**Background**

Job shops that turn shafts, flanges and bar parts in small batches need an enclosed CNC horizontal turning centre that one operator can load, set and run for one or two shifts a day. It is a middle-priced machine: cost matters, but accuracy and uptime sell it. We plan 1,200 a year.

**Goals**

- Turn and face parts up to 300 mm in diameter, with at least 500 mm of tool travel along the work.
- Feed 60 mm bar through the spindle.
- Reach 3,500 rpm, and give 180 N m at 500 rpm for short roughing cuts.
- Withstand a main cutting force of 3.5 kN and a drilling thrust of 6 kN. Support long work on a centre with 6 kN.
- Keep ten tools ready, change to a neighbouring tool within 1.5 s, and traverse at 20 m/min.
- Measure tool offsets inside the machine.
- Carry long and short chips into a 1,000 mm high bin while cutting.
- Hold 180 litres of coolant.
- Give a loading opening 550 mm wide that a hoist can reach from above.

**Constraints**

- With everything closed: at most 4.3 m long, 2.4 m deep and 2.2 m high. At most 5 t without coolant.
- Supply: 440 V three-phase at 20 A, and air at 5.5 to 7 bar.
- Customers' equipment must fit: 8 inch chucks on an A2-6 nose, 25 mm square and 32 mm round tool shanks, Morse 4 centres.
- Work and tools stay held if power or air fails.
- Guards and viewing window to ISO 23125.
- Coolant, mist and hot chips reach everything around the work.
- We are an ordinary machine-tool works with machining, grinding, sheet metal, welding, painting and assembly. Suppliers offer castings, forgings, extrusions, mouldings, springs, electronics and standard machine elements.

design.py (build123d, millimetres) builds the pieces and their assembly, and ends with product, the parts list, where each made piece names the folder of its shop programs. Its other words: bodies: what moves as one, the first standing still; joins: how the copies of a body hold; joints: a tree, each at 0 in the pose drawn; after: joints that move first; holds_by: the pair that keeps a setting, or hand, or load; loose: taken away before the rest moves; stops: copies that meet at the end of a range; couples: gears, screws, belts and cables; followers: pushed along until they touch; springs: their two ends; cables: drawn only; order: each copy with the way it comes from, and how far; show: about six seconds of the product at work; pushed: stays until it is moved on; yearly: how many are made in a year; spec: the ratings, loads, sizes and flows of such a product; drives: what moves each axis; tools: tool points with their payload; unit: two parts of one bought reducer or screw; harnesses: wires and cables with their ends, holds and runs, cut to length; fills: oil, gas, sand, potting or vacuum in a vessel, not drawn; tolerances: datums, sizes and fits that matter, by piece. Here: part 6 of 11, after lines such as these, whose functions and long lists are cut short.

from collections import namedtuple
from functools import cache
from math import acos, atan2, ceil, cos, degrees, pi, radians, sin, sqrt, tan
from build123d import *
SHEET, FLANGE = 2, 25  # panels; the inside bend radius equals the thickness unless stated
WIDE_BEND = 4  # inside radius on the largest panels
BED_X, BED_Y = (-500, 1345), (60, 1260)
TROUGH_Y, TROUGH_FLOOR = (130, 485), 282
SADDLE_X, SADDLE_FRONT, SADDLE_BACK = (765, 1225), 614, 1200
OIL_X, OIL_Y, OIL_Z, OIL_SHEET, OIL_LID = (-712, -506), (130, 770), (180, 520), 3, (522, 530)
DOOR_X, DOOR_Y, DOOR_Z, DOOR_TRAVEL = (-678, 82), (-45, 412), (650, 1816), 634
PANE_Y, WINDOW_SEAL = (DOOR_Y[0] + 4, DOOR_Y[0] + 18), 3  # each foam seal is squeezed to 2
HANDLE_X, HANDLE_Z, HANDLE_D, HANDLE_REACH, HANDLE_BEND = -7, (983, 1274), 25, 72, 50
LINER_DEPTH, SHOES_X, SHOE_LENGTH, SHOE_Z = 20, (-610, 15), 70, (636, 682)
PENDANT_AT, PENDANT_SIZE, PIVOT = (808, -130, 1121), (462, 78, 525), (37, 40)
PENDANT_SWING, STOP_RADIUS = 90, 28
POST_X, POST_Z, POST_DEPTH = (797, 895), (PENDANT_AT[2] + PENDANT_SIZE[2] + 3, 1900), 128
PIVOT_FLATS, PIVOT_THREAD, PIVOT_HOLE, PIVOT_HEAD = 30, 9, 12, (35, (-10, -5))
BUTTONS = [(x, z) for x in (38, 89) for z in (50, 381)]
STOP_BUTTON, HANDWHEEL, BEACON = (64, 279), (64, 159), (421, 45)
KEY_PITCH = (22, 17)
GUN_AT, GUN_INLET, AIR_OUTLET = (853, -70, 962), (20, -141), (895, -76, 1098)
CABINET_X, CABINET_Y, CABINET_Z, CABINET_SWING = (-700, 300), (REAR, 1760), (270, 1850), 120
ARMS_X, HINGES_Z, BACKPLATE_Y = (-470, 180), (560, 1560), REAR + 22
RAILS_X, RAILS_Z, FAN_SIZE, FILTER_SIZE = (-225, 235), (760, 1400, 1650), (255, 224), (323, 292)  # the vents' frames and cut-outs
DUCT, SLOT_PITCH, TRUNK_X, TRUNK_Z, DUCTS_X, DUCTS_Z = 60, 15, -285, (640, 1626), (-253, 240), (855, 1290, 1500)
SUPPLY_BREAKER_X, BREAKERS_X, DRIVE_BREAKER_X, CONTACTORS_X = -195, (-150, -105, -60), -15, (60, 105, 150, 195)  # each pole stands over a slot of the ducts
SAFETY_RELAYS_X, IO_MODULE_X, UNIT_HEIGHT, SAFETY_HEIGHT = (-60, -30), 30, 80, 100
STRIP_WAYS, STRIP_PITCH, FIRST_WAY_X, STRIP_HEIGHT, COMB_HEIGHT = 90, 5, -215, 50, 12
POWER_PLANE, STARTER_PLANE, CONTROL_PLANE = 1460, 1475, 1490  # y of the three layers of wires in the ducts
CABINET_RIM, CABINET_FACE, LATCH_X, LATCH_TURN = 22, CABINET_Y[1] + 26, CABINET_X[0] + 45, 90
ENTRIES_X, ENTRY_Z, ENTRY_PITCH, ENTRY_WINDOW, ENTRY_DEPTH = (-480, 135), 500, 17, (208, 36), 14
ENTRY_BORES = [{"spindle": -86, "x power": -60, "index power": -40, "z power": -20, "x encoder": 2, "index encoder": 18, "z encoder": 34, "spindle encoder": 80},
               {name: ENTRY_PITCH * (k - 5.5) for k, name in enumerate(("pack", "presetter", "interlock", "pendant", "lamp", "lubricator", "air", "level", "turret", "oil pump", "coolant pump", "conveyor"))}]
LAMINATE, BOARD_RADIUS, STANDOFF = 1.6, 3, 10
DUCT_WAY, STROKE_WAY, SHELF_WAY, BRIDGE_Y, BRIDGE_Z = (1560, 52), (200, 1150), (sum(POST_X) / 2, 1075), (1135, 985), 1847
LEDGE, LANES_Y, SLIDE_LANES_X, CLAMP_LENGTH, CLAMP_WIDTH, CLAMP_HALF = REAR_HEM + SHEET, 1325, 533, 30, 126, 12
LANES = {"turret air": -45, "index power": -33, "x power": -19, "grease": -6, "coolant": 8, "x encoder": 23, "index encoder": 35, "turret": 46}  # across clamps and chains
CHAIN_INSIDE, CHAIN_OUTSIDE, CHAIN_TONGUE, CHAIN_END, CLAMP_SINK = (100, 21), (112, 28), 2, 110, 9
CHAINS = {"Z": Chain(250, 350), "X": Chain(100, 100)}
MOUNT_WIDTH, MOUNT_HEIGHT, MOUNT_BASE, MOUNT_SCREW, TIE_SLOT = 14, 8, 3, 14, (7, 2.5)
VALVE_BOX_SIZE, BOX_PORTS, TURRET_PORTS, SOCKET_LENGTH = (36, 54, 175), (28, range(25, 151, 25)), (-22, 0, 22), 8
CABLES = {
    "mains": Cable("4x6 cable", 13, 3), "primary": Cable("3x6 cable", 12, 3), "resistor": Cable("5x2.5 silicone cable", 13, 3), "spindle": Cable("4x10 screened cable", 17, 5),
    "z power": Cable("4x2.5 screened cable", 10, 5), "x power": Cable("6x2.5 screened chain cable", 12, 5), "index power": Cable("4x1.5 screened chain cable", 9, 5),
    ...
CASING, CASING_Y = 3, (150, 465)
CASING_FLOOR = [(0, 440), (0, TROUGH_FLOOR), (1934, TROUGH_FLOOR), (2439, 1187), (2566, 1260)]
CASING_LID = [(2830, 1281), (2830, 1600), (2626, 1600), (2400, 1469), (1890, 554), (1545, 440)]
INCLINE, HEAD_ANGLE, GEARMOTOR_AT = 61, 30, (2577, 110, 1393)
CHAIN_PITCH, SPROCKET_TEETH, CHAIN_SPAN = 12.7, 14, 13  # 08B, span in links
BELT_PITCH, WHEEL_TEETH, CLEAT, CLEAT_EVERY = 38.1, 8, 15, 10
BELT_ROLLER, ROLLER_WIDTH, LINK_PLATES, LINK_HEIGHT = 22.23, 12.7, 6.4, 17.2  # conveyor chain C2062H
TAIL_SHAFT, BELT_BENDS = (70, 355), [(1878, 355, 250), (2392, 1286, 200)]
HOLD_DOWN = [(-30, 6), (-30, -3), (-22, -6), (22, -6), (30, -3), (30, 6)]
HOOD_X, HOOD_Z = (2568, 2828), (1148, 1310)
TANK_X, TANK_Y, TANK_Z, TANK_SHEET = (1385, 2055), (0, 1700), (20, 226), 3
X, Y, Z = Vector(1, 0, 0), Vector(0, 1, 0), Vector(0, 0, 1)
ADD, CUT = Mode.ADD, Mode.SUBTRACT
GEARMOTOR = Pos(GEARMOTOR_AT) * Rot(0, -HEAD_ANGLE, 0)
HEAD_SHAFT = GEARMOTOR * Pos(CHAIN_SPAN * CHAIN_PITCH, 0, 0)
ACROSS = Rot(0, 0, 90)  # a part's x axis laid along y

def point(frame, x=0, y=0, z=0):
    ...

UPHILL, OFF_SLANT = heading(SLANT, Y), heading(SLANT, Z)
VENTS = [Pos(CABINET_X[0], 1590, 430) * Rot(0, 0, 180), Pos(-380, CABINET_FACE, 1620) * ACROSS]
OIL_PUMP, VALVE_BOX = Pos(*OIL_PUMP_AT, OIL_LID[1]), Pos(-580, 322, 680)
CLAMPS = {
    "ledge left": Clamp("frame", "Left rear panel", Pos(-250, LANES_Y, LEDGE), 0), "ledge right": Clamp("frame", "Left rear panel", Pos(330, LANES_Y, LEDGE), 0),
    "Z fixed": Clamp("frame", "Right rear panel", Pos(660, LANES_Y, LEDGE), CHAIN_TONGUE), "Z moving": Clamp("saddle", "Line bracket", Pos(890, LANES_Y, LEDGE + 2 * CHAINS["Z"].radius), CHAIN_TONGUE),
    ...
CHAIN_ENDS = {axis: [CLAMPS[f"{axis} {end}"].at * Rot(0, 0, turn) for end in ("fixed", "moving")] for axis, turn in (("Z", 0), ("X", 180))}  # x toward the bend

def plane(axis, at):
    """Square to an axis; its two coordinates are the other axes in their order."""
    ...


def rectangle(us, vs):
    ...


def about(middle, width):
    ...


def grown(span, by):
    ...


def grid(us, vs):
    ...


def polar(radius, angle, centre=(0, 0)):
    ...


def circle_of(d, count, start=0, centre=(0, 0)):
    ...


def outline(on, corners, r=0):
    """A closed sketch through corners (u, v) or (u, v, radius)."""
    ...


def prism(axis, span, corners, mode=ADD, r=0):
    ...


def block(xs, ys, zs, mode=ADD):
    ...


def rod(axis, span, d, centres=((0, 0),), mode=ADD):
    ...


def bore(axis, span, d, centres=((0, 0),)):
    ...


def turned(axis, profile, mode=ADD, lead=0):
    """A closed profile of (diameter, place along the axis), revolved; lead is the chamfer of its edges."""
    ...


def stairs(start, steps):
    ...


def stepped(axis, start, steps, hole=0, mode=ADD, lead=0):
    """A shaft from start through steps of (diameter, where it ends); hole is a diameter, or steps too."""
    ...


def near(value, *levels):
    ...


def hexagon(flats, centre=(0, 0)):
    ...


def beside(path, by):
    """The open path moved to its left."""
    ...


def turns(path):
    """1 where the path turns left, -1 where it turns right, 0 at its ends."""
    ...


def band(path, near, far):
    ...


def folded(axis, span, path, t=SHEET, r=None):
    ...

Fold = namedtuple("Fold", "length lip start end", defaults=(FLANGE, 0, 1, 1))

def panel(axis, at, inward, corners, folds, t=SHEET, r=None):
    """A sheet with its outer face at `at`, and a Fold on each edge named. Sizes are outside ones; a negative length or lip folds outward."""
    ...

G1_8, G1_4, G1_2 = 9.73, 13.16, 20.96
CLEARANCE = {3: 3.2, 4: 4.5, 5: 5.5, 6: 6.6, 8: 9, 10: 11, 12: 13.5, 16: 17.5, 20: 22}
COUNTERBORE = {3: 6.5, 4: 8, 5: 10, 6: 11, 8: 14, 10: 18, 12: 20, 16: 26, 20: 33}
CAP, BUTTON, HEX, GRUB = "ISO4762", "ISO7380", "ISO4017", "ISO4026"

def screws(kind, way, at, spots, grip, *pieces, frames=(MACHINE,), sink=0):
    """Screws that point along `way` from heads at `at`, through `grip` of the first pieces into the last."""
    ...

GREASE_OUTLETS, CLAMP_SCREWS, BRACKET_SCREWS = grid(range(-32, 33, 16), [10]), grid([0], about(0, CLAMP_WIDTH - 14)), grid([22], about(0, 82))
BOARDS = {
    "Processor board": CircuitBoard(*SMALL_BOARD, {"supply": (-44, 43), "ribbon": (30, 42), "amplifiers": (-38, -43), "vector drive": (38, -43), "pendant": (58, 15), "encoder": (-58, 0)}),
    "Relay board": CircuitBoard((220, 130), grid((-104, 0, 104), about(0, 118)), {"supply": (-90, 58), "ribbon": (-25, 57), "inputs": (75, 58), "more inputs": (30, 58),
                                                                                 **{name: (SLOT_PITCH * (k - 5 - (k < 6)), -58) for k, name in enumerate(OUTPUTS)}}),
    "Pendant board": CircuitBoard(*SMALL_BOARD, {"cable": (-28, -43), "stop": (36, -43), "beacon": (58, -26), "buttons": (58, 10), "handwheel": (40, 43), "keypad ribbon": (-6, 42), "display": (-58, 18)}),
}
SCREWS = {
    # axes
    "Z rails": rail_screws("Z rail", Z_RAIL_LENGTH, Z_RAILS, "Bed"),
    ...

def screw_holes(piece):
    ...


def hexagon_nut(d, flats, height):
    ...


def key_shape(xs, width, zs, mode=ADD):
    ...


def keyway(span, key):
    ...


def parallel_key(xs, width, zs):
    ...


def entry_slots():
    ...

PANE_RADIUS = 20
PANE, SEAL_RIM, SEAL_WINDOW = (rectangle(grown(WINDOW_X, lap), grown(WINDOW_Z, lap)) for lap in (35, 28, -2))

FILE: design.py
def make_window_seal():
    span = (0, WINDOW_SEAL)
    with BuildPart() as part:
        prism("y", span, SEAL_RIM, r=PANE_RADIUS)
        prism("y", span, SEAL_WINDOW, CUT, PANE_RADIUS)
    return part.part


def make_window_pane():
    """Glass on the work side takes chips and coolant; the polycarbonate behind it stops a jaw. It lies between the studs."""
    with BuildPart() as part:
        prism("y", PANE_Y, PANE, r=PANE_RADIUS)
    return part.part


def make_window_stud():
    """Welded inside the door; its length sets the squeeze of the window's seals."""
    with BuildPart() as part:
        stepped("y", 0, [(20, 1.2), (10, LINER_DEPTH - SHEET)])
        screw_holes("Window stud")
    return part.part


def make_door_handle():
    face, (low, high) = DOOR_Y[0], HANDLE_Z
    with BuildPart() as part:
        with BuildLine(plane("x", HANDLE_X)):
            FilletPolyline((face, low), (face - HANDLE_REACH, low), (face - HANDLE_REACH, high), (face, high), radius=HANDLE_BEND)
        with BuildSketch(plane("y", face)):
            with Locations((HANDLE_X, low)):
                Circle(HANDLE_D / 2)
        sweep()
        screw_holes("Door handle")
    return part.part


# ---------------------------------------------------------------- pendant
PIVOT_AT = (PENDANT_AT[0] + PIVOT[0], PENDANT_AT[1] + PIVOT[1])
SCREEN, KEYS = rectangle((129, 432), (258, 494)), rectangle((126, 432), (27, 234))


def make_pendant_post():
    with BuildPart() as part:
        panel("y", -POST_DEPTH, 1, rectangle((POST_X[0] + SHEET, POST_X[1]), POST_Z), {0: Fold(POST_DEPTH, start=0), 1: Fold(POST_DEPTH, 24), 2: Fold(POST_DEPTH, end=0)})
        block((POST_X[0], POST_X[0] + FLANGE), (-2 * SHEET, 0), POST_Z, CUT)
        bore("z", (POST_Z[0], POST_Z[0] + SHEET), 20.2, [PIVOT_AT])
        screw_holes("Pendant post")
    return part.part


def make_post_side():
    with BuildPart() as part:
        folded("z", POST_Z, [(POST_X[0] + 24, 0), (POST_X[0], 0), (POST_X[0], -POST_DEPTH)])
        screw_holes("Post side")
    return part.part


def make_pendant_shelf():
    top = PENDANT_AT[2] - 3
    with BuildPart() as part:
        panel("z", top, -1, rectangle(POST_X, (PENDANT_AT[1], 0)), {0: Fold(20), 1: Fold(80), 2: Fold(80), 3: Fold(80)})
        prism("x", POST_X, [(-135, top - 20), (-135, top - 85), (-6, top - 85), (-6, top - 80), (-120, top - 20)], CUT)
        bore("z", (top - SHEET, top), 20.2, [PIVOT_AT])
        with BuildSketch(plane("z", top)):
            with BuildLine(mode=Mode.PRIVATE):
                swing = CenterArc(PIVOT_AT, STOP_RADIUS, -0.4, 0.8 - PENDANT_SWING)
            SlotArc(swing, 10.4)
        extrude(amount=-SHEET, mode=CUT)
        bore("x", (POST_X[1] - SHEET, POST_X[1]), 13.5, [AIR_OUTLET[1:]])
        bore("y", (-SHEET, 0), 42, [SHELF_WAY])
        screw_holes("Pendant shelf")
    return part.part


def make_pendant_pivot():
    """Hollow, for the pendant's cables."""
    d, (low, high) = PIVOT_HEAD
    with BuildPart() as part:
        turned("z", [(PIVOT_HOLE, low), (d, low), (d, high), (20, high), (20, 0, 0), *stairs(0, [(16.4, 1.6), (18, PIVOT_THREAD)]), (PIVOT_HOLE, PIVOT_THREAD)], lead=0.8)
        prism("z", (low, PIVOT_THREAD), hexagon(PIVOT_FLATS), Mode.INTERSECT)
    return part.part


def make_pivot_nut():
    return hexagon_nut(18, 24, 4)


def make_small_nut():
    return hexagon_nut(6, 10, 5.2)


def make_friction_washer():
    with BuildPart() as part:
        stepped("z", 0, [(37, 3)], 21)
    return part.part

def make_pendant_case():
    width, depth, height = PENDANT_SIZE
    with BuildPart() as part:
        panel("y", depth, -1, rectangle((0, width), (0, height)), {0: Fold(depth - 3), 1: Fold(depth - 3, 17), 2: Fold(depth - 3), 3: Fold(depth - 3, 17)})
        bore("z", (0, height), 18.1, [PIVOT])
        bore("z", (height - SHEET, height), 22.5, [BEACON])
        prism("x", (width - SHEET, width), rectangle((24, 56), (32, 228)), CUT, 3)
        screw_holes("Pendant case")
    return part.part


def make_pendant_face():
    with BuildPart() as part:
        prism("y", (0, 3), rectangle((0, PENDANT_SIZE[0]), (0, PENDANT_SIZE[2])), r=4)
        for window in (SCREEN, KEYS):
            prism("y", (0, 3), window, CUT, 2)
        bore("y", (0, 3), 22.5, [*BUTTONS, STOP_BUTTON, HANDWHEEL])  # 22 hole
        screw_holes("Pendant face")
    return part.part


def make_display():
    with BuildPart() as part:
        block((118, 440), (3, 24), (239, 519))
        prism("y", (1.5, 3), SCREEN, r=3)
        screw_holes("Display")
    return part.part


def make_keypad():
    fields = [(140, 223, 4, 1), (140, 200, 4, 2), (140, 160, 4, 3), (140, 106, 4, 5), (235, 223, 4, 3), (246, 168, 3, 3), (235, 106, 6, 5), (328, 223, 5, 6), (372, 106, 3, 5)]
    with BuildPart() as part:
        block((118, 440), (3, 18), (5, 237))
        prism("y", (0, 3), KEYS, r=3)
        with BuildSketch(Plane.XZ):
            with Locations(*[(x + KEY_PITCH[0] * i, z - KEY_PITCH[1] * k) for x, z, columns, rows in fields for i in range(columns) for k in range(rows)]):
                Rectangle(16, 12)
        extrude(amount=2)
        screw_holes("Keypad")
    return part.part


def panel_device(front):
    """22 device: a threaded neck behind the panel, and this profile before it."""
    with BuildPart() as part:
        turned("z", [(0, -35), (20, -35), (20, -14), (22, -14), (22, 0), *front])
    return part.part


def make_start_button():
    return panel_device([(34, 0), (34, 10), (31, 12), (26, 12), (26, 9), (0, 9)])


def make_halt_button():
    return panel_device([(34, 0), (34, 8), (27, 9), (27, 17, 2), (0, 17)])


def make_emergency_stop():
    return panel_device([(30, 0), (30, 16), (22, 16), (22, 24), (42, 26), (42, 40, 7), (0, 42)])


def make_stop_collar():
    with BuildPart() as part:
        stepped("z", 0, [(62, 1)], 22.5)
    return part.part


def make_handwheel_body():
    return panel_device([(80, 0), (80, 6), (76, 9), (10, 9), (10, 14), (16, 14), (16, 18), (0, 18)])


def make_handwheel_dial():
    with BuildPart() as part:
        turned("z", [(10.1, 9.1), (62, 9.1), (60, 17), (46, 19), (44, 32, 3), (0, 32), (0, 18.1), (16.1, 18.1), (16.1, 13.9), (10.1, 13.9)])
        rod("z", (32, 46), 10, [(-14, 0)])
        with Locations((0, 0, 13)), PolarLocations(31, 50):
            Box(2, 0.6, 8, mode=CUT)
    return part.part


def make_beacon():
    return panel_device([(42, 0), (42, 30), (52, 34), (52, 50), (50, 50), (50, 78, 5), (0, 78)])


def make_ring_nut():
    with BuildPart() as part:
        prism("z", (0, 6), circle_of(30, 8))
        bore("z", (0, 6), 22)
    return part.part


def make_switch_strip():
    side = PENDANT_SIZE[0]
    with BuildPart() as part:
        prism("x", (side, side + 2), rectangle((17, 63), (15, 245)), r=3)
        block((side - 15, side), (26, 54), (34, 226))
        rod("x", (side + 2, side + 9), 22, grid([40], (48, 80, 112, 144)))
        block((side + 2, side + 8), (26, 54), (198, 228))
        screw_holes("Switch strip")
    return part.part


def make_clipboard():
    with BuildPart() as part:
        panel("y", 0, 1, rectangle((0, 128), (0, 210)), {1: Fold(14), 3: Fold()})
        screw_holes("Clipboard")
    return part.part


def make_paper_clip():
    with BuildPart() as part:
        block(about(64, 104), (-2, 0), (184, 200))
        prism("x", about(64, 100), [(0, 186), (-12, 184, 3), (-2, 162), (0, 162), (-8, 181), (0, 183)])
        screw_holes("Paper clip")
    return part.part


def make_air_elbow():
    """G1/4 male."""
    with BuildPart() as part:
        stepped("x", -10, [(13.16, 0), (18, 20)])
        rod("z", (-45, 0), 14, [(11, 0)])
    return part.part


def make_gun_peg():
    with BuildPart() as part:
        stepped("y", -10, [(11, -6), (8, -GUN_AT[1]), (4.6, SHEET - GUN_AT[1]), (6, 8 - GUN_AT[1])], lead=0.5)
    return part.part


def make_air_gun():
    """About the eye that it hangs by."""
    with BuildPart() as part:
        prism("y", about(0, 22), [(-24, 10), (-32, -4), (-19, -20), (-15, -56), (2, -62), (7, -135), (30, -135), (28, -34), (4, -14)], r=4)
        prism("y", about(0, 12), [(-16, -18), (-26, -22), (-34, -85), (-46, -112), (-64, -126), (-58, -132), (-34, -118), (-20, -85), (-10, -50)], r=3)
        prism("y", about(0, 8), [(-18, -8), (-8, 12), (14, 10), (24, -10), (12, -26)], r=4)
        bore("y", about(0, 30), 12, [(0, -2)])
        rod("z", (GUN_INLET[1], -135), 16, [(GUN_INLET[0], 0)])
        with Locations(Pos(-22, 0, 2) * Rot(0, -40, 0)):
            Cylinder(3, 140, align=(Align.CENTER, Align.CENTER, Align.MIN))
        screw_holes("Air gun")
    return part.part


# ---------------------------------------------------------------- cabinet
def make_cabinet_arm():
    with BuildPart() as part:
        panel("x", 0, 1, [(BED_Y[1], 150), (CABINET_Y[1], 225), (CABINET_Y[1], CABINET_Z[0]), (BED_Y[1], CABINET_Z[0])], {2: Fold(60), 3: Fold(60)}, 6)
        screw_holes("Cabinet arm")
    return part.part


def make_cabinet():
    """Back and sides, with the rims that the door seals on."""
    (left, right), (back, front) = CABINET_X, CABINET_Y
    with BuildPart() as part:
        folded("z", CABINET_Z, [(left + CABINET_RIM, front), (left, front), (left, back), (right, back), (right, front), (right - CABINET_RIM, front)], r=WIDE_BEND)
        entry_slots()
        with Locations(VENTS[0]):
            Box(3 * SHEET, FAN_SIZE[1], FAN_SIZE[1], mode=CUT)
        screw_holes("Cabinet")
    return part.part


def cabinet_end(z, inward):
    (left, right), (back, front), rim = grown(CABINET_X, -SHEET), grown(CABINET_Y, -SHEET), grown(CABINET_X, -CABINET_RIM)
    prism("z", (z, z + inward * SHEET), rectangle((left, right), (back, front)), r=WIDE_BEND)
    block(grown(rim, SHEET), (front - 2 * SHEET, front), about(z, 3 * SHEET), CUT)
    folded("x", rim, [(front - FLANGE, z), (CABINET_Y[1], z), (CABINET_Y[1], z + inward * CABINET_RIM)][::inward])


def make_cabinet_floor():
    with BuildPart() as part:
        cabinet_end(CABINET_Z[0], 1)
        screw_holes("Cabinet floor")
    return part.part


def make_cabinet_roof():
    with BuildPart() as part:
        cabinet_end(CABINET_Z[1], -1)
        screw_holes("Cabinet roof")
    return part.part


def make_cabinet_door():
    with BuildPart() as part:
        panel("y", CABINET_FACE, -1, rectangle(CABINET_X, CABINET_Z), {k: Fold(CABINET_FACE - CABINET_Y[1]) for k in range(4)})
        with Locations(VENTS[1]):
            Box(3 * SHEET, FILTER_SIZE[1], FILTER_SIZE[1], mode=CUT)
        screw_holes("Cabinet door")
    return part.part


def make_door_gasket():
    """As squeezed between the door and the cabinet's rim."""
    span = (CABINET_Y[1], CABINET_FACE - SHEET)
    with BuildPart() as part:
        prism("y", span, rectangle(grown(CABINET_X, -7), grown(CABINET_Z, -7)), r=20)
        prism("y", span, rectangle(grown(CABINET_X, -21), grown(CABINET_Z, -21)), CUT, 6)
    return part.part


def sector(radius, start, end):
    return [(0, 0), *(polar(radius, start + (end - start) * k / 4) for k in range(5))]


def make_latch_body():
    with BuildPart() as part:
        stepped("z", -25.9, [(22, -8), (30, -SHEET), (22, 8)], 12.1)
        prism("z", (-20.1, -13.9), sector(9.5, -20, LATCH_TURN + 20), CUT)
    return part.part


def make_latch_cam():
    """A key turns it; its ramped tongue draws the door onto the gasket."""
    reach = CABINET_Y[1] - SHEET - CABINET_FACE
    with BuildPart() as part:
        rod("z", (reach - 4, 8), 12)
        prism("z", (-20, -14), sector(8.8, -20, 20))
        prism("x", (-9, 36), [(-9, reach - 4), (9, reach - 4), (9, reach - 2), (4, reach), (-4, reach), (-9, reach - 2)])
        block(about(0, 6), about(0, 6), (1, 8), CUT)
    return part.part


def make_isolator_handle():
    with BuildPart() as part:
        add(panel_device([(72, 0), (72, 6), (46, 6), (46, 20), (0, 20)]))
        prism("z", (20, 40), rectangle(about(0, 14), about(0, 64)), r=6)
        bore("x", about(0, 14), 8, [(20, 30)])  # for a padlock
        block(about(0, 10), about(0, 10), (-35, -12), CUT)
        screw_holes("Isolator handle")
    return part.part


def make_cable_gland():
    """G1/2; seals the roof, and grips the mains cable or the braking resistor's lead."""
    with BuildPart() as part:
        turned("z", [(0, -10), (G1_2, -10), (G1_2, 0), (22, 0), (22, 20), (18, 25), (0, 25)])
        for span in ((0, 5), (10, 20)):
            prism("z", span, hexagon(27))
        bore("z", (-10, 25), CABLES["mains"].d)
    return part.part


def make_panel_socket():
    with BuildPart() as part:
        stepped("z", -20, [(18, -14), (22, 0), (30, 3), (23, 15)])
        bore("z", (12, 15), 18)
    return part.part


def make_socket_cap():
    with BuildPart() as part:
        turned("z", [(23, 5), (27, 5), (27, 17), (0, 17), (0, 15), (23, 15)], lead=0.5)
    return part.part


def make_hinge_fixed_leaf():
    stop = [tuple(Vector(-6, y).rotate(Axis.Z, -CABINET_SWING))[:2] for y in (12, 22)]
    with BuildPart() as part:
        block((-10, -6), (-45, -12), about(0, 60))
        for zs in ((-30, -10.1), (10.1, 30)):
            rod("z", zs, 11)
            prism("z", zs, [(-10, -14), (-4, -14), (3, -2), (-3, 0)])
        rod("z", about(0, 60), 6)
        prism("z", about(0, 16), [*stop, (12, -22), (-6, -22), (-6, -13), (7, -13)])
        screw_holes("Hinge fixed leaf")
    return part.part


def make_hinge_door_leaf():
    with BuildPart() as part:
        block((-10, -6), (2, 22), about(0, 60))
        rod("z", about(0, 20), 11)
        prism("z", about(0, 20), [(-7, 2), (-3, -2), (1, 4), (-7, 9)])
        bore("z", about(0, 20), 6.1)
        screw_holes("Hinge door leaf")
    return part.part


def make_backplate():
    with BuildPart() as part:
        panel("y", BACKPLATE_Y, -1, rectangle(grown(CABINET_X, -55), (560, 1800)), {1: Fold(20, -24), 3: Fold(20, -24)})
        screw_holes("Backplate")
    return part.part


def cabinet_unit(name, width, height, depth):
    with BuildPart() as part:
        block(about(0, width), (0, 3), about(0, height + 40))
        prism("y", (3, depth), rectangle(about(0, width), about(0, height)), r=3)
        block(about(0, width - 20), (depth, depth + 14), (10 - height / 2, 35 - height / 2))
        screw_holes(name)
    return part.part


def make_vector_drive():
    return cabinet_unit("Vector drive", 300, 280, 220)


def make_servo_amplifier():
    return cabinet_unit("Servo amplifier", 80, 260, 190)


def make_power_supply():
    return rail_unit(70, 125, 120)


def make_isolator():
    """Its square shaft reaches into the handle on the door."""
    with BuildPart() as part:
        add(rail_unit(105, 160, 90))
        block(about(0, 8), (90, CABINET_FACE - BACKPLATE_Y - 16), about(0, 8))
    return part.part


def make_transformer():
    with BuildPart() as part:
        block(about(0, 360), about(0, 200), (0, 4))
        block(about(0, 340), about(0, 70), (4, 270))
        for x in (-115, 0, 115):
            prism("z", (60, 215), rectangle(about(x, 108), about(0, 135)), r=25)
        screw_holes("Transformer")
    return part.part


def make_mounting_rail():
    """DIN rail 35 x 7.5."""
    with BuildPart() as part:
        prism("x", RAILS_X, band([(6.5, 17.5), (6.5, 13.5), (0, 13.5), (0, -13.5), (6.5, -13.5), (6.5, -17.5)], 0, 1))
        screw_holes("Mounting rail")
    return part.part


def rail_unit(width, height, depth):
    """Its foot clips behind the rail's lips."""
    with BuildPart() as part:
        block(about(0, width), (4, 0.7 * depth), about(0, height))
        block(about(0, width), (0.7 * depth, depth), about(0, height / 2))
        block(about(0, width), (4, 6.5), about(0, 33.8), CUT)
        block(about(0, width), (6.5, 7.5), about(0, 35), CUT)
    return part.part


def breaker_pins(x=0, mode=ADD):
    for pole in (-1, 0, 1):
        block(about(x + SLOT_PITCH * pole, 4), about(POWER_PLANE - BACKPLATE_Y, 2), (-UNIT_HEIGHT / 2, 10 - UNIT_HEIGHT / 2), mode)


def make_contactor():
    return rail_unit(45, UNIT_HEIGHT, 90)


def make_circuit_breaker():
    """The dial of its trip block sets the current."""
    with BuildPart() as part:
        add(rail_unit(45, UNIT_HEIGHT, 85))
        rod("y", (85, 88), 12, [(0, 0)])
        breaker_pins(mode=CUT)
    return part.part


def make_input_module():
    return rail_unit(52.5, UNIT_HEIGHT, 80)


def make_safety_relay():
    return rail_unit(22.5, SAFETY_HEIGHT, 115)


def make_terminal_strip():
    return rail_unit(STRIP_WAYS * STRIP_PITCH, STRIP_HEIGHT, 80)


def make_comb_busbar():
    """Its pins are pushed into the spring jaws under the five breakers; the feed terminal is at its left end."""
    top = -UNIT_HEIGHT / 2
    with BuildPart() as part:
        block((SUPPLY_BREAKER_X - 22, DRIVE_BREAKER_X + 22), about(POWER_PLANE - BACKPLATE_Y, 22), (top - COMB_HEIGHT, top))
        for x in (SUPPLY_BREAKER_X, *BREAKERS_X, DRIVE_BREAKER_X):
            breaker_pins(x)
    return part.part


def slotted_duct(name, span, joints, gap):
    """Wires leave between its fingers; where another duct or the ribbon meets it, these are broken out."""
    side = DUCT / 2
    with BuildPart() as part:
        prism("x", span, band([(DUCT, side), (0, side), (0, -side), (DUCT, -side)], 0, SHEET))
        with Locations(*[(x, side + 6, 0) for x in range(span[0] + 8, span[1] - 8) if x % SLOT_PITCH == 0]):
            Box(9, DUCT - 12, DUCT, mode=CUT)
        for z in about(0, DUCT):
            block(span, (DUCT - 4, DUCT - 2), about(z, 1.2), CUT)
        for x in joints:
            block(about(x, gap), (SHEET, DUCT), (-side, SHEET - side), CUT)
        screw_holes(name)
    return part.part


def make_duct_lid():
    half = [(DUCT + y, DUCT / 2 + z) for y, z in ((1.5, 1.5), (-5, 1.5), (-5, 0.6), (-2.1, -0.5), (-2.1, 0), (0, 0))]
    with BuildPart() as part:
        prism("x", grown(DUCTS_X, -1), half + [(y, -z) for y, z in half[::-1]])
    return part.part


def make_wire_duct():
    return slotted_duct("Wire duct", DUCTS_X, [1.5 * SLOT_PITCH], SLOT_PITCH)


def make_trunk_duct():
    return slotted_duct("Trunk duct", TRUNK_Z, DUCTS_Z, DUCT + 6)


def make_earth_bar():
    with BuildPart() as part:
        block(about(0, 160), (0, 4), about(0, 14))
        block(about(0, 124), (4, 32), about(0, 14))
        rod("y", (32, 36), 8, grid(range(-45, 46, SLOT_PITCH), [0]))
        screw_holes("Earth bar")
    return part.part


def make_earth_stud():
    with BuildPart() as part:
        turned("z", [(0, 0), (6, 0), (6, 15.4), (4.8, 16), (0, 16)])
    return part.part


def clinch_standoff(d, shank, length):
    with BuildPart() as part:
        stepped("z", 0, [(shank, length)], d)
    return part.part


def make_board_standoff():
    return clinch_standoff(3, 4.2, STANDOFF)


def circuit_board(name):
    with BuildPart() as part:
        prism("z", (0, LAMINATE), rectangle(*(about(0, size) for size in BOARDS[name].size)), r=BOARD_RADIUS)
        screw_holes(name)
    return part.part


def make_processor_board():
    return circuit_board("Processor board")


def make_relay_board():
    return circuit_board("Relay board")


def make_pendant_board():
    return circuit_board("Pendant board")


def entry_frame(name, bores):
    """Split along its middle; an insert of its own size grips each cable."""
    with BuildPart() as part:
        prism("y", (0, ENTRY_DEPTH), rectangle(about(0, 240), about(0, 58)), r=6)
        for cable, x in bores.items():
            bore("y", (0, ENTRY_DEPTH), CABLES[cable].d, [(x, 0)])
        screw_holes(name)
    return part.part


def make_drive_entry():
    return entry_frame("Drive entry", ENTRY_BORES[0])


def make_cable_entry():
    return entry_frame("Cable entry", ENTRY_BORES[1])


def vent_unit(name, size, depth):
    frame, hole = size
    with BuildPart() as part:
        prism("x", (0, 6), rectangle(about(0, frame), about(0, frame)), r=4)
        block((-depth, 0), about(0, hole - 1), about(0, hole - 1))
        bore("x", (-depth, -4), hole - 14)
        with Locations(Plane.YZ), GridLocations(1, 12, 1, hole // 12 - 1):
            Box(hole - 14, 8, 12, mode=CUT)
        screw_holes(name)
    return part.part


def make_filter_fan():
    return vent_unit("Filter fan", FAN_SIZE, 100)


def make_exit_filter():
    return vent_unit("Exit filter", FILTER_SIZE, 25)


def make_braking_resistor():
    with BuildPart() as part:
        block(about(0, 400), about(0, 130), (0, 3))
        block(about(0, 360), about(0, 130), (3, 80))
        with Locations((0, 0, 80)), GridLocations(20, 1, 17, 1):
            Box(6, 130, 16, mode=CUT)
        screw_holes("Braking resistor")
    return part.part


# ---------------------------------------------------------------- services
def make_grommet():
    with BuildPart() as part:
        turned("z", [(26, -3), (38, -3), (38, -1), (32, -1), (32, 1), (34, 1), (31, 4), (26, 4)])
    return part.part


def make_air_unit():
    """G3/8 inlet at the left, lockable dump valve, filter regulator, and the outlets below."""
    with BuildPart() as part:
        block(about(0, 150), (0, 3), (70, 160))
        block(about(0, 150), (3, 65), (70, 130))
        block((-20, 40), (15, 55), (0, 70))
        rod("z", (-40, 70), 46, [(-48, 35)])
        rod("z", (130, 180), 36, [(-48, 38), (48, 38)])
        rod("y", (65, 85), 42, [(-48, 100)])
        bore("x", (-75, -60), 16.66, [(35, 100)])
        rod("z", (70 - SOCKET_LENGTH, 70), 12, [(58, 35)])  # M12
        screw_holes("Air unit")
    return part.part


def make_lubricator():
    with BuildPart() as part:
        block(about(0, 132), (0, 3), (40, 100))
        prism("z", (0, 100), rectangle(about(0, 100), (3, 100)), r=8)
        rod("z", (100, 270), 84, [(0, 52)])
        rod("z", (-SOCKET_LENGTH, 0), 12, [(-30, 35), (5, 52)])  # M12, and the grease outlet
        screw_holes("Lubricator")
    return part.part


def make_grease_distributor():
    """Five metered outlets along y; the feed enters at one end and goes on from the other."""
    with BuildPart() as part:
        block(about(0, 110), about(0, 22), (0, 20))
        rod("y", (11, 28), 9, GREASE_OUTLETS)
        rod("x", about(0, 134), 11, [(0, 10)])
        screw_holes("Grease distributor")
    return part.part


def make_line_clamp():
    """One half; two grip each line in a groove of its own size."""
    with BuildPart() as part:
        block(about(0, CLAMP_LENGTH), about(0, CLAMP_WIDTH), (0, CLAMP_HALF))
        for name, y in LANES.items():
            bore("x", about(0, CLAMP_LENGTH), CABLES[name].d, [(y, 0)])
        screw_holes("Line clamp")
    return part.part


def make_line_bracket():
    wall = SADDLE_BACK - LANES_Y
    with BuildPart() as part:
        folded("x", about(0, CLAMP_LENGTH + 6), [(CLAMP_WIDTH / 2 + 2, 0), (wall, 0), (wall, -54)], 4)
        screw_holes("Line bracket")
    return part.part


def make_chain_bracket():
    """Carries the X chain's fixed end on the slant; the lines rise through its window."""
    seat = CLAMPS["X fixed"].at
    reach, on_seat = (seat.position.Y - SADDLE_BACK) / UPHILL.Y, lambda down: tuple(point(seat, down))[1:]
    with BuildPart() as part:
        folded("x", about(seat.position.X, CLAMP_WIDTH + 10), [on_seat(-CLAMP_LENGTH), on_seat(reach), (SADDLE_BACK, 1105)], 4)
        with Locations(seat * Pos(CLAMP_LENGTH / 2 + 4, 0, 0)):
            Box(reach - CLAMP_LENGTH / 2 - 18, CHAIN_INSIDE[0] + 2, 20, align=(Align.MIN, Align.CENTER, Align.CENTER), mode=CUT)
        screw_holes("Chain bracket")
    return part.part


def chain_links(way):
    """An enclosed energy chain along the corners (x, z, radius), with the tongue that lies under its clamp."""
    with BuildPart() as part:
        for (width, height), mode in ((CHAIN_OUTSIDE, ADD), (CHAIN_INSIDE, CUT)):
            inner, outer = ([(*at, corner[2] and corner[2] - off) for at, corner in zip(beside(way, off), way)] for off in (height / 2, -height / 2))
            prism("y", about(0, width), inner + outer[::-1], mode)
        block(about(0, CLAMP_LENGTH), about(0, CLAMP_WIDTH), (0, CHAIN_TONGUE))
        bore("z", (0, CHAIN_TONGUE), CLEARANCE[6], CLAMP_SCREWS)
    return part.part


def chain_reach(axis):
    """From the fixed clamp to the moving one, toward the bend."""
    fixed, moving = CHAIN_ENDS[axis]
    return (fixed.inverse() * moving).position.X


def energy_chain(axis):
    (radius, bend), low = CHAINS[axis], CHAIN_OUTSIDE[1] / 2
    high = low + 2 * radius
    return chain_links([(CLAMP_LENGTH / 2, low, 0), (bend + radius, low, radius), (bend + radius, high, radius), (chain_reach(axis) + CHAIN_END, high, 0)])


def make_chain_end():
    """The links at a moving clamp."""
    return chain_links([(x, CHAIN_OUTSIDE[1] / 2, 0) for x in (CLAMP_LENGTH / 2, CHAIN_END)])


def make_z_chain():
    return energy_chain("Z")


def make_x_chain():
    return energy_chain("X")


def make_tie_mount():
    """The cables lie on its bridge."""
    with BuildPart() as part:
        prism("z", (0, MOUNT_BASE), rectangle((-10, MOUNT_SCREW + MOUNT_WIDTH / 2), about(0, 20)), r=2)
        block(about(0, MOUNT_WIDTH), about(0, MOUNT_WIDTH), (0, MOUNT_HEIGHT))
        block(about(0, TIE_SLOT[0]), about(0, MOUNT_WIDTH), (MOUNT_BASE, MOUNT_BASE + TIE_SLOT[1]), CUT)
        screw_holes("Tie mount")
    return part.part


def make_valve_box():
    """Twelve sockets M12, and one M23 below for the trunk, which leaves through the window of the stand."""
    (depth, width, height), foot = VALVE_BOX_SIZE, OIL_LID[1] - VALVE_BOX.position.Z
    with BuildPart() as part:
        folded("y", about(0, width + 6), [(-30, foot), (4, foot), (4, height)], 4)
        prism("x", (0, 4), rectangle(about(0, 36), (foot + 18, foot + 62)), CUT, 6)
        prism("x", (-depth, 0), rectangle(about(0, width), (0, height)), r=4)
        rod("x", (-depth - SOCKET_LENGTH, -depth), 12, grid(about(0, BOX_PORTS[0]), BOX_PORTS[1]))
        rod("z", (-SOCKET_LENGTH, 0), 23, [(-20, 0)])
        screw_holes("Valve box")
    return part.part


def make_turret_valve():
    with BuildPart() as part:
        block(about(0, 80), about(0, 30), (0, 3))
        block(about(0, 50), about(0, 50), (0, 36))
        prism("z", (36, 80), rectangle(about(0, 30), about(0, 64)), r=4)
        rod("x", (15, 15 + SOCKET_LENGTH), 12, grid(TURRET_PORTS, [60]))  # M12: the cable, and the two clamp switches
        screw_holes("Turret valve")
    return part.part


def make_door_interlock():
    with BuildPart() as part:
        prism("x", (0, 130), rectangle(about(0, 40), about(0, 40)), r=3)
        block((0, 32), about(0, 16), about(0, 7), CUT)
        rod("x", (130, 130 + SOCKET_LENGTH), 12, [(0, -10)])  # M12
        screw_holes("Door interlock")
    return part.part


def make_interlock_key():
    with BuildPart() as part:
        block((-75, -25), (-76, -70), (-20, 2))
        prism("z", about(0, 4), [(-75, -70), (-25, -70), (-25, -6), (26, -6, 3), (26, 6, 3), (-75, 6)])
        block((8, 20), about(0, 6), about(0, 4), CUT)
        screw_holes("Interlock key")
    return part.part


# ---------------------------------------------------------------- chip conveyor
CASING_INSIDE = grown(CASING_Y, -CASING)
HEAD_CENTRE = (HEAD_SHAFT.position.X, HEAD_SHAFT.position.Z)
BELT_LINE = [(*TAIL_SHAFT, 0), *BELT_BENDS, (*HEAD_CENTRE, 0)]
WHEEL_RADIUS = BELT_PITCH / sin(pi / WHEEL_TEETH) / 2
SPROCKET_D = CHAIN_PITCH / sin(pi / SPROCKET_TEETH)
WHEELS_Y, TRACK_WIDTH, CARRYING_TRACK, RETURN_RAIL = grown(CASING_Y, -18), 20, 15, 10  # wheels and tracks take the rollers at the belt's edges
TREAD, HEADROOM = 11.2, 12  # from a run's middle to the track under it, and to the one over it
TRACK_OFF, RAIL_OFF = WHEEL_RADIUS - TREAD - CARRYING_TRACK / 2, -WHEEL_RADIUS - TREAD - RETURN_RAIL / 2
WHEELS = [Pos(y, 0, 0) * Rot(0, 0, turn) for y, turn in zip(WHEELS_Y, (0, 180))]  # along their shaft, hubs inward
SHAFT_D, JOURNAL_D, JOURNALS = 25, 20.01, [(CASING_Y[0] - 13, CASING_Y[0] - 1), (CASING_Y[1] + 1, CASING_Y[1] + 13)]  # bearing 6004
WHEEL_X, SPROCKET_X, SPROCKET_TEETH_X, SPROCKET_BORE = (-6, 6, 26), (4, 26), (9, 16), 20
WHEEL_KEY, SPROCKET_KEY, WHEEL_KEY_X, SPROCKET_KEY_X = (8, (8.5, 15.5)), (6, (6.5, 12.5)), (-4, 24), (6, 26)
Teeth = namedtuple("Teeth", "count circle tip seat flank")  # diameters of the pitch circle, the tips and a roller's seat; the flank's angle
WHEEL, SPROCKET = Teeth(WHEEL_TEETH, 2 * WHEEL_RADIUS, 112, BELT_ROLLER + 0.37, 40), Teeth(SPROCKET_TEETH, SPROCKET_D, 62, 8.7, 28)
TAKE_UP_X, TAKE_UP_SIZE, TAKE_UP_SLOTS, TAKE_UP_TRAVEL, JACK_LUG_X, JACK_OFF = (-32, 72), (60, 13), grid([48], about(0, 32)), 20, (94, 106), 8.5  # from the head shaft
TAKE_UP_SEAT, TAKE_UP_INWARD, BOSS_BORES = 7, 3, [(36, 1), (41.98, 13)]  # 4 inward, the head wheels would meet the return tracks
PLATE_BOLTS, PLATE_Z, PLATE_LIP = grid((130, 185), [-94]), (-80, 95), 26  # from the gearmotor's shaft
WHEEL_KEYS_X = [sorted(point(at, x).X for x in WHEEL_KEY_X) for at in WHEELS]


def belt_run(off):
    """The line that lies `off` above the middle between the belt's two runs."""
    return [(*p, bend[2] - turn * off) for p, bend, turn in zip(beside(BELT_LINE, off), BELT_LINE, turns(BELT_LINE))]


def belt_loop(radius):
    """All that lies within `radius` of the belt's middle line."""
    ahead = polar(radius, degrees(atan2(HEAD_CENTRE[1] - BELT_BENDS[-1][1], HEAD_CENTRE[0] - BELT_BENDS[-1][0])))
    runs = [[(run[0][0] - radius, run[0][1], radius), *run[1:-1], (run[-1][0] + ahead[0], run[-1][1] + ahead[1], radius)] for run in (belt_run(-radius), belt_run(radius))]
    return runs[0] + runs[1][::-1]


@cache
def belt_hinges():
    """One lies in the head wheels' first gap; on a wheel, each link is the chord of its arc."""
    loop, chord = outline(Plane.XY, belt_loop(WHEEL_RADIUS)).wire(), sin(pi / WHEEL_TEETH) * WHEEL_TEETH / pi
    edges, gap = loop.order_edges(), Vector(polar(WHEEL_RADIUS, HEAD_ANGLE, HEAD_CENTRE))
    first = min(range(len(edges)), key=lambda k: (edges[k] @ 0 - gap).length)
    runs = [(edge, edge.length * (chord if edge.geom_type == GeomType.CIRCLE and near(edge.radius, WHEEL_RADIUS) else 1)) for edge in [*edges[first:], *edges[:first]]]
    total = sum(length for _, length in runs)
    count, hinges, passed = round(total / BELT_PITCH), [], 0
    for edge, length in runs:
        while len(hinges) < count and (along := len(hinges) * total / count - passed) < length:
            hinges.append(tuple(edge @ (along / length))[:2])
        passed += length
    return hinges


def wheel_frame(centre, toward):
    """A belt shaft along y, turned so that its wheels take the hinges."""
    x, z = min(belt_hinges(), key=lambda p: (Vector(*p) - Vector(polar(WHEEL_RADIUS, toward, centre))).length)
    return Pos(centre[0], 0, centre[1]) * Rot(0, -degrees(atan2(z - centre[1], x - centre[0])), 0) * ACROSS


BELT_SHAFTS, SPROCKETS = [wheel_frame(HEAD_CENTRE, HEAD_ANGLE), wheel_frame(TAIL_SHAFT, 180)], [GEARMOTOR * ACROSS, HEAD_SHAFT * ACROSS]

BELT_BEARINGS = [Pos(x, y, z) * Rot(0, lean, 0) * Rot(turn, 0, 0) for (x, z), lean in ((HEAD_CENTRE, 180 - HEAD_ANGLE), (TAIL_SHAFT, 0)) for y, turn in zip(CASING_Y, (90, -90))]
TAKE_UPS, TAIL_BOSSES = BELT_BEARINGS[:2], BELT_BEARINGS[2:]
SCREWS |= {
    **{f"{end} wheels": screws((GRUB, 8, 10), "+z", -SHAFT_D / 2 - 10, [(16, 0)], 0, "Belt wheel", frames=[at * wheel for wheel in WHEELS], sink=5) for end, at in zip(("head", "tail"), BELT_SHAFTS)},
    "sprockets": screws((GRUB, 5, 6), "-z", SPROCKET_KEY[1][1] + 6, [(21, 0)], 0, "Chain sprocket", frames=SPROCKETS, sink=5),
    "take-ups": screws((CAP, 6, 12), "-z", TAKE_UP_SEAT, TAKE_UP_SLOTS, TAKE_UP_SEAT, "Take up block", "Conveyor side", frames=TAKE_UPS),
    "belt jacks": screws((HEX, 8, 40), "+x", TAKE_UP_X[1] + 5.3, [(0, JACK_OFF)], JACK_LUG_X[0] - TAKE_UP_X[1] - 5.3, "Jack lug", frames=TAKE_UPS),
    "drive plate": screws((BUTTON, 8, 16), "+y", 37, PLATE_BOLTS, 3 + CASING, "Conveyor side", "Nut", frames=[GEARMOTOR]),
    "chain cover": screws((BUTTON, 4, 10), "+y", -SHEET, grid((98, 156), [42]), SHEET, "Chain cover", "Drive plate", frames=[GEARMOTOR]),
    "conveyor tail": screws((CAP, 10, 40), "-z", CASING_FLOOR[0][1] + 40, grid([17], grown(CASING_Y, -60)), 10, "Bed"),
}


def make_conveyor_side():
    with BuildPart() as part:
        prism("y", (0, CASING), [*CASING_FLOOR, (CASING_FLOOR[-1][0], CASING_LID[0][1]), *CASING_LID])
        bore("y", (0, CASING), 26, [TAIL_SHAFT])
        with BuildSketch(plane("y", 0)), Locations(HEAD_CENTRE):
            SlotCenterToCenter(TAKE_UP_TRAVEL, 28, rotation=HEAD_ANGLE)
        extrude(amount=CASING, dir=Y, mode=CUT)
        screw_holes("Conveyor side")
    return part.part


def drain_slots():
    """Let the coolant out over the tank's screen."""
    with Locations((TANK_X[0] + 150, sum(CASING_Y) / 2, TROUGH_FLOOR)), GridLocations(20, 130, 8, 2):
        Box(6, 110, 3 * SHEET, mode=CUT)


def make_conveyor_floor():
    with BuildPart() as part:
        folded("y", CASING_INSIDE, CASING_FLOOR)
        drain_slots()
    return part.part


def make_conveyor_lid():
    """Its end runs down to shut the hood."""
    with BuildPart() as part:
        folded("y", CASING_INSIDE, [(CASING_LID[0][0], HOOD_Z[0]), *CASING_LID[1:]])
    return part.part


def make_hold_down():
    """Keeps the edge of the upper run on its track, and leaves the middle free for cleats and chips."""
    with BuildPart() as part:
        prism("y", (CASING, CASING + TRACK_WIDTH), HOLD_DOWN)
        screw_holes("Hold down")
    return part.part


def belt_track(low, high):
    """A strip along the belt, between two heights over its middle line, that ends clear of the wheels."""
    prism("y", (0, TRACK_WIDTH), belt_run(low) + belt_run(high)[::-1])
    with Locations(Pos(TAIL_SHAFT[0], 0, TAIL_SHAFT[1]), Pos(HEAD_CENTRE[0], 0, HEAD_CENTRE[1]) * Rot(0, -HEAD_ANGLE, 0)):
        Box(WHEEL.tip, 4 * TRACK_WIDTH, 2 * WHEEL.tip, mode=CUT)


def make_carrying_track():
    with BuildPart() as part:
        belt_track(*about(TRACK_OFF, CARRYING_TRACK))
    return part.part


def make_cover_track():
    """Lies over the rollers of the upper run, from the tail through the bend, where the pull would lift them."""
    with BuildPart() as part:
        belt_track(WHEEL_RADIUS + HEADROOM, WHEEL_RADIUS + HEADROOM + 20)
        block((0, HOOD_X[1]), (0, TRACK_WIDTH), (TROUGH_FLOOR, 550), Mode.INTERSECT)
        screw_holes("Cover track")
    return part.part


def make_tail_bar():
    """Two screws in the bed press it down, so that the casing carries its overhang from the trough's floor."""
    with BuildPart() as part:
        block((SHEET, SHEET + 30), CASING_INSIDE, (CASING_FLOOR[0][1] - 12, CASING_FLOOR[0][1]))
    return part.part


GUIDE_X, GUIDE_REBATE = (-170, 170), (36.7, PLATE_Z[1] - PLATE_LIP)


def make_drive_guide():
    """Welded on the casing; the drive plate's upper lip hooks behind it."""
    floor, shoulder = GUIDE_REBATE
    with BuildPart() as part:
        block(GUIDE_X, (30, 40), about(shoulder, 25))
        block(GUIDE_X, (floor, 40), (shoulder, PLATE_Z[1]), CUT)
    return part.part


def make_return_track():
    """Holds the lower run down in the bend and on the incline."""
    with BuildPart() as part:
        belt_track(HEADROOM - WHEEL_RADIUS, HEADROOM + 17 - WHEEL_RADIUS)
        block((0, 1760), (0, TRACK_WIDTH), (TROUGH_FLOOR, 440), CUT)
        screw_holes("Return track")
    return part.part


def make_return_rail():
    """Carries the rollers of the lower run from wheel to wheel, so that its cleats pass over floor, knee and hood."""
    low, high = about(RAIL_OFF, RETURN_RAIL)
    with BuildPart() as part:
        prism("y", (0, TRACK_WIDTH), belt_run(low) + belt_run(high)[::-1])
    return part.part


def make_discharge_hood():
    (front, back), (left, right) = CASING_INSIDE, HOOD_X
    with BuildPart() as part:
        folded("z", HOOD_Z, [(right, back), (left, back), (left, front), (right, front)])
        block((left, left + 40), CASING_INSIDE, (CASING_LID[0][1] + 6, HOOD_Z[1]), CUT)  # clears the lower run and its rails
        screw_holes("Discharge hood")
    return part.part


def make_drip_tray():
    sole = TROUGH_FLOOR - SHEET
    with BuildPart() as part:
        panel("z", sole, 1, rectangle((BED_X[1] + 10, 1996), (120, 490)), {0: Fold(50, start=0), 2: Fold(50, end=0)})
        prism("y", (110, 500), [(1958, sole - 1), (2000, sole - 1), (2000, sole + 36), (1970, sole + 6), (1958, sole + 6)], CUT)
        folded("y", (124, 486), [(1950, sole), (1966, sole), (1996, sole + 30), (1996, sole + 50)])
        drain_slots()
    return part.part


def make_lifting_eye():
    with BuildPart() as part:
        prism("y", (0, 6), [(-14, -18), (24, -58), (34, -52), (20, 6)])
        rod("y", (0, 6), 50)
        bore("y", (0, 6), 36)
    return part.part


def make_conveyor_bracket():
    with BuildPart() as part:
        folded("z", about(0, 100), [(38, 0), (0, 0), (0, -66)], 4)
        screw_holes("Conveyor bracket")
    return part.part


def make_bearing_boss():
    with BuildPart() as part:
        stepped("z", 0, [(60, 13)], BOSS_BORES, lead=0.4)
    return part.part


def make_belt_bearing_inner():
    with BuildPart() as part:
        stepped("z", 0, [(27, 12)], 20)
    return part.part


def make_belt_bearing_outer():
    with BuildPart() as part:
        stepped("z", 0, [(42, 12)], 27.1)
    return part.part


def make_bearing_cap():
    with BuildPart() as part:
        turned("z", [(59.96, 6), (62, 6), (62, 16, 2), (0, 16), (0, 15), (59.96, 15, 1)])
    return part.part


def take_up_slot(width, span, centre):
    ends = grown((centre[0] - TAKE_UP_INWARD, centre[0] + TAKE_UP_TRAVEL / 2), width / 2)
    prism("z", span, rectangle(ends, about(centre[1], width)), CUT, width / 2)


def make_take_up_block():
    """Houses a head bearing, and slides on the casing to tension the belt."""
    height, thickness = TAKE_UP_SIZE
    with BuildPart() as part:
        block(TAKE_UP_X, about(0, height), (0, thickness))
        stepped("z", 0, BOSS_BORES, mode=CUT)
        for centre in TAKE_UP_SLOTS:
            take_up_slot(CLEARANCE[6], (0, thickness), centre)
            take_up_slot(COUNTERBORE[6], (TAKE_UP_SEAT, thickness), centre)
    return part.part


def make_jack_lug():
    with BuildPart() as part:
        block(JACK_LUG_X, about(0, 30), (0, 16))
        screw_holes("Jack lug")
    return part.part


def belt_shaft(start, *drive_end):
    stepped("x", start, [*drive_end, (JOURNAL_D, JOURNALS[0][1]), (SHAFT_D - 0.02, JOURNALS[1][0]), (JOURNAL_D, JOURNALS[1][1])], lead=0.5)


def roller_gap(teeth):
    """The gap on the +z side: straight flanks run into the roller's seat."""
    apex, mouth = teeth.circle / 2 - teeth.seat / 2 / sin(radians(teeth.flank)), teeth.tip / 2 + 0.5
    return [(0, apex, teeth.seat / 2), *((side * (mouth - apex) * tan(radians(teeth.flank)), mouth) for side in (1, -1))]


def roller_gaps(teeth, span):
    with BuildPart(mode=Mode.PRIVATE) as gap:
        prism("x", span, roller_gap(teeth))
    with Locations(*[Rot(360 * k / teeth.count, 0, 0) for k in range(teeth.count)]):
        add(gap.part, mode=CUT)


def make_wheel_key():
    return parallel_key(WHEEL_KEY_X, *WHEEL_KEY)


def make_sprocket_key():
    return parallel_key(SPROCKET_KEY_X, *SPROCKET_KEY)


def make_head_shaft():
    with BuildPart() as part:
        belt_shaft(GEARMOTOR_AT[1] + SPROCKET_X[0], (19.98, JOURNALS[0][0]))
        for span in WHEEL_KEYS_X:
            key_shape(span, *WHEEL_KEY, CUT)
        key_shape([GEARMOTOR_AT[1] + x for x in SPROCKET_KEY_X], *SPROCKET_KEY, CUT)
    return part.part


def make_tail_shaft():
    with BuildPart() as part:
        belt_shaft(JOURNALS[0][0])
    return part.part


def make_belt_wheel():
    with BuildPart() as part:
        stepped("x", WHEEL_X[0], [(WHEEL.tip, WHEEL_X[1]), (48, WHEEL_X[2])], SHAFT_D, lead=0.5)
        roller_gaps(WHEEL, WHEEL_X[:2])
        keyway(WHEEL_X[::2], WHEEL_KEY)
        screw_holes("Belt wheel")
    return part.part


def make_hinged_belt():
    """Its cleats carry the chips up the incline; a roller chain runs along each edge."""
    chains, hinges = [about(y, ROLLER_WIDTH + 2 * LINK_PLATES) for y in WHEELS_Y], [Vector(*at) for at in belt_hinges()]
    span = (chains[0][1], chains[1][0])
    with BuildPart(mode=Mode.PRIVATE) as links:
        prism("y", (0, LINK_PLATES), belt_loop(WHEEL_RADIUS + LINK_HEIGHT / 2))
        prism("y", (0, LINK_PLATES), belt_loop(WHEEL_RADIUS - LINK_HEIGHT / 2), CUT)
    with BuildPart() as part:
        prism("y", span, belt_loop(WHEEL_RADIUS + 1))
        for a, b in zip(hinges[::CLEAT_EVERY], hinges[1::CLEAT_EVERY]):
            foot = [tuple((a + b) / 2 + (b - a).normalized() * off) for off in about(0, 3)]
            prism("y", grown(span, -3), band(foot, -CLEAT, CLEAT))
        prism("y", span, belt_loop(WHEEL_RADIUS - 1), CUT)
        rod("y", span, 10, belt_hinges())
        add([Pos(0, y, 0) * links.part for near_side, far_side in chains for y in (near_side, far_side - LINK_PLATES)])
        for y in WHEELS_Y:
            rod("y", about(y, ROLLER_WIDTH), BELT_ROLLER, belt_hinges())
    return part.part


def make_drive_plate():
    """Carries the gearmotor and guards the chain; it slides on its guide to tension it, and two bolts clamp it. The window leads to the take-up."""
    with BuildPart() as part:
        panel("y", 0, 1, rectangle((-200, 215), PLATE_Z), {0: Fold(40, -PLATE_LIP, start=70), 1: Fold(40), 2: Fold(40, PLATE_LIP)}, 3)
        for x, z in PLATE_BOLTS:
            prism("y", (37, 40), rectangle(about(x, TAKE_UP_TRAVEL + 9), about(z, 9)), CUT, 4.5)
        prism("y", (0, 3), rectangle((86, 136), about(0, 46)), CUT, 5)
        for z in about(0, 122):
            prism("y", (0, 3), rectangle((82, 180), about(z, 9)), CUT, 4.5)
        bore("y", (0, 3), 70)
        screw_holes("Drive plate")
    return part.part


def make_chain_cover():
    with BuildPart() as part:
        folded("x", (84, 170), [(-SHEET, 50), (-SHEET, 30), (-16, 24), (-16, -10), (-SHEET, -16), (-SHEET, -28)])
        screw_holes("Chain cover")
    return part.part


def make_conveyor_gearmotor():
    """Gearbox, stator, end shield with its through bolt, and terminal box."""
    with BuildPart() as part:
        prism("y", (-108, -8), rectangle((-78, 74), about(0, 106)), r=20)
        fillet(part.faces().sort_by(Axis.Y)[0].edges(), 10)
        prism("y", (-10, 0), rectangle(about(0, 156), about(0, 146)), r=12)
        rod("x", (-100, -76), 84, [(-60, 4)])
        rod("x", (-108, -96), 116, [(-60, 4)])
        rod("x", (-212, -108), 104, [(-60, 4)])
        rod("x", (-238, -212), 118, [(-60, 4)])
        fillet(part.edges().filter_by(GeomType.CIRCLE).sort_by(Axis.X)[0], 8)
        rod("x", (-268, -238), 12, [(-60, 4)])
        prism("x", (-276, -268), hexagon(19, (-60, 4)))
        prism("y", (-100, -30), rectangle((-206, -136), (-108, -52.5)), r=6)
        block((-220, -200), (-75, -45), (-62, -52.5))
        stepped("y", -70, [(60.1, -20), (20.1, 0)], mode=CUT)
        rod("y", (-30, -18), 18, [(-170, -96)])  # gland
        screw_holes("Conveyor gearmotor")
    return part.part


def make_conveyor_motor_shell():
    with BuildPart() as part:
        rod("x", (-212, -108), 112, [(-60, 4)])
        bore("x", (-212, -108), 104, [(-60, 4)])
    return part.part


def make_conveyor_motor_shaft():
    with BuildPart() as part:
        stepped("x", -69.95, [(60, -20.05), (19.98, SPROCKET_X[1] + 2)])
        key_shape(SPROCKET_KEY_X, *SPROCKET_KEY, CUT)
    return part.part
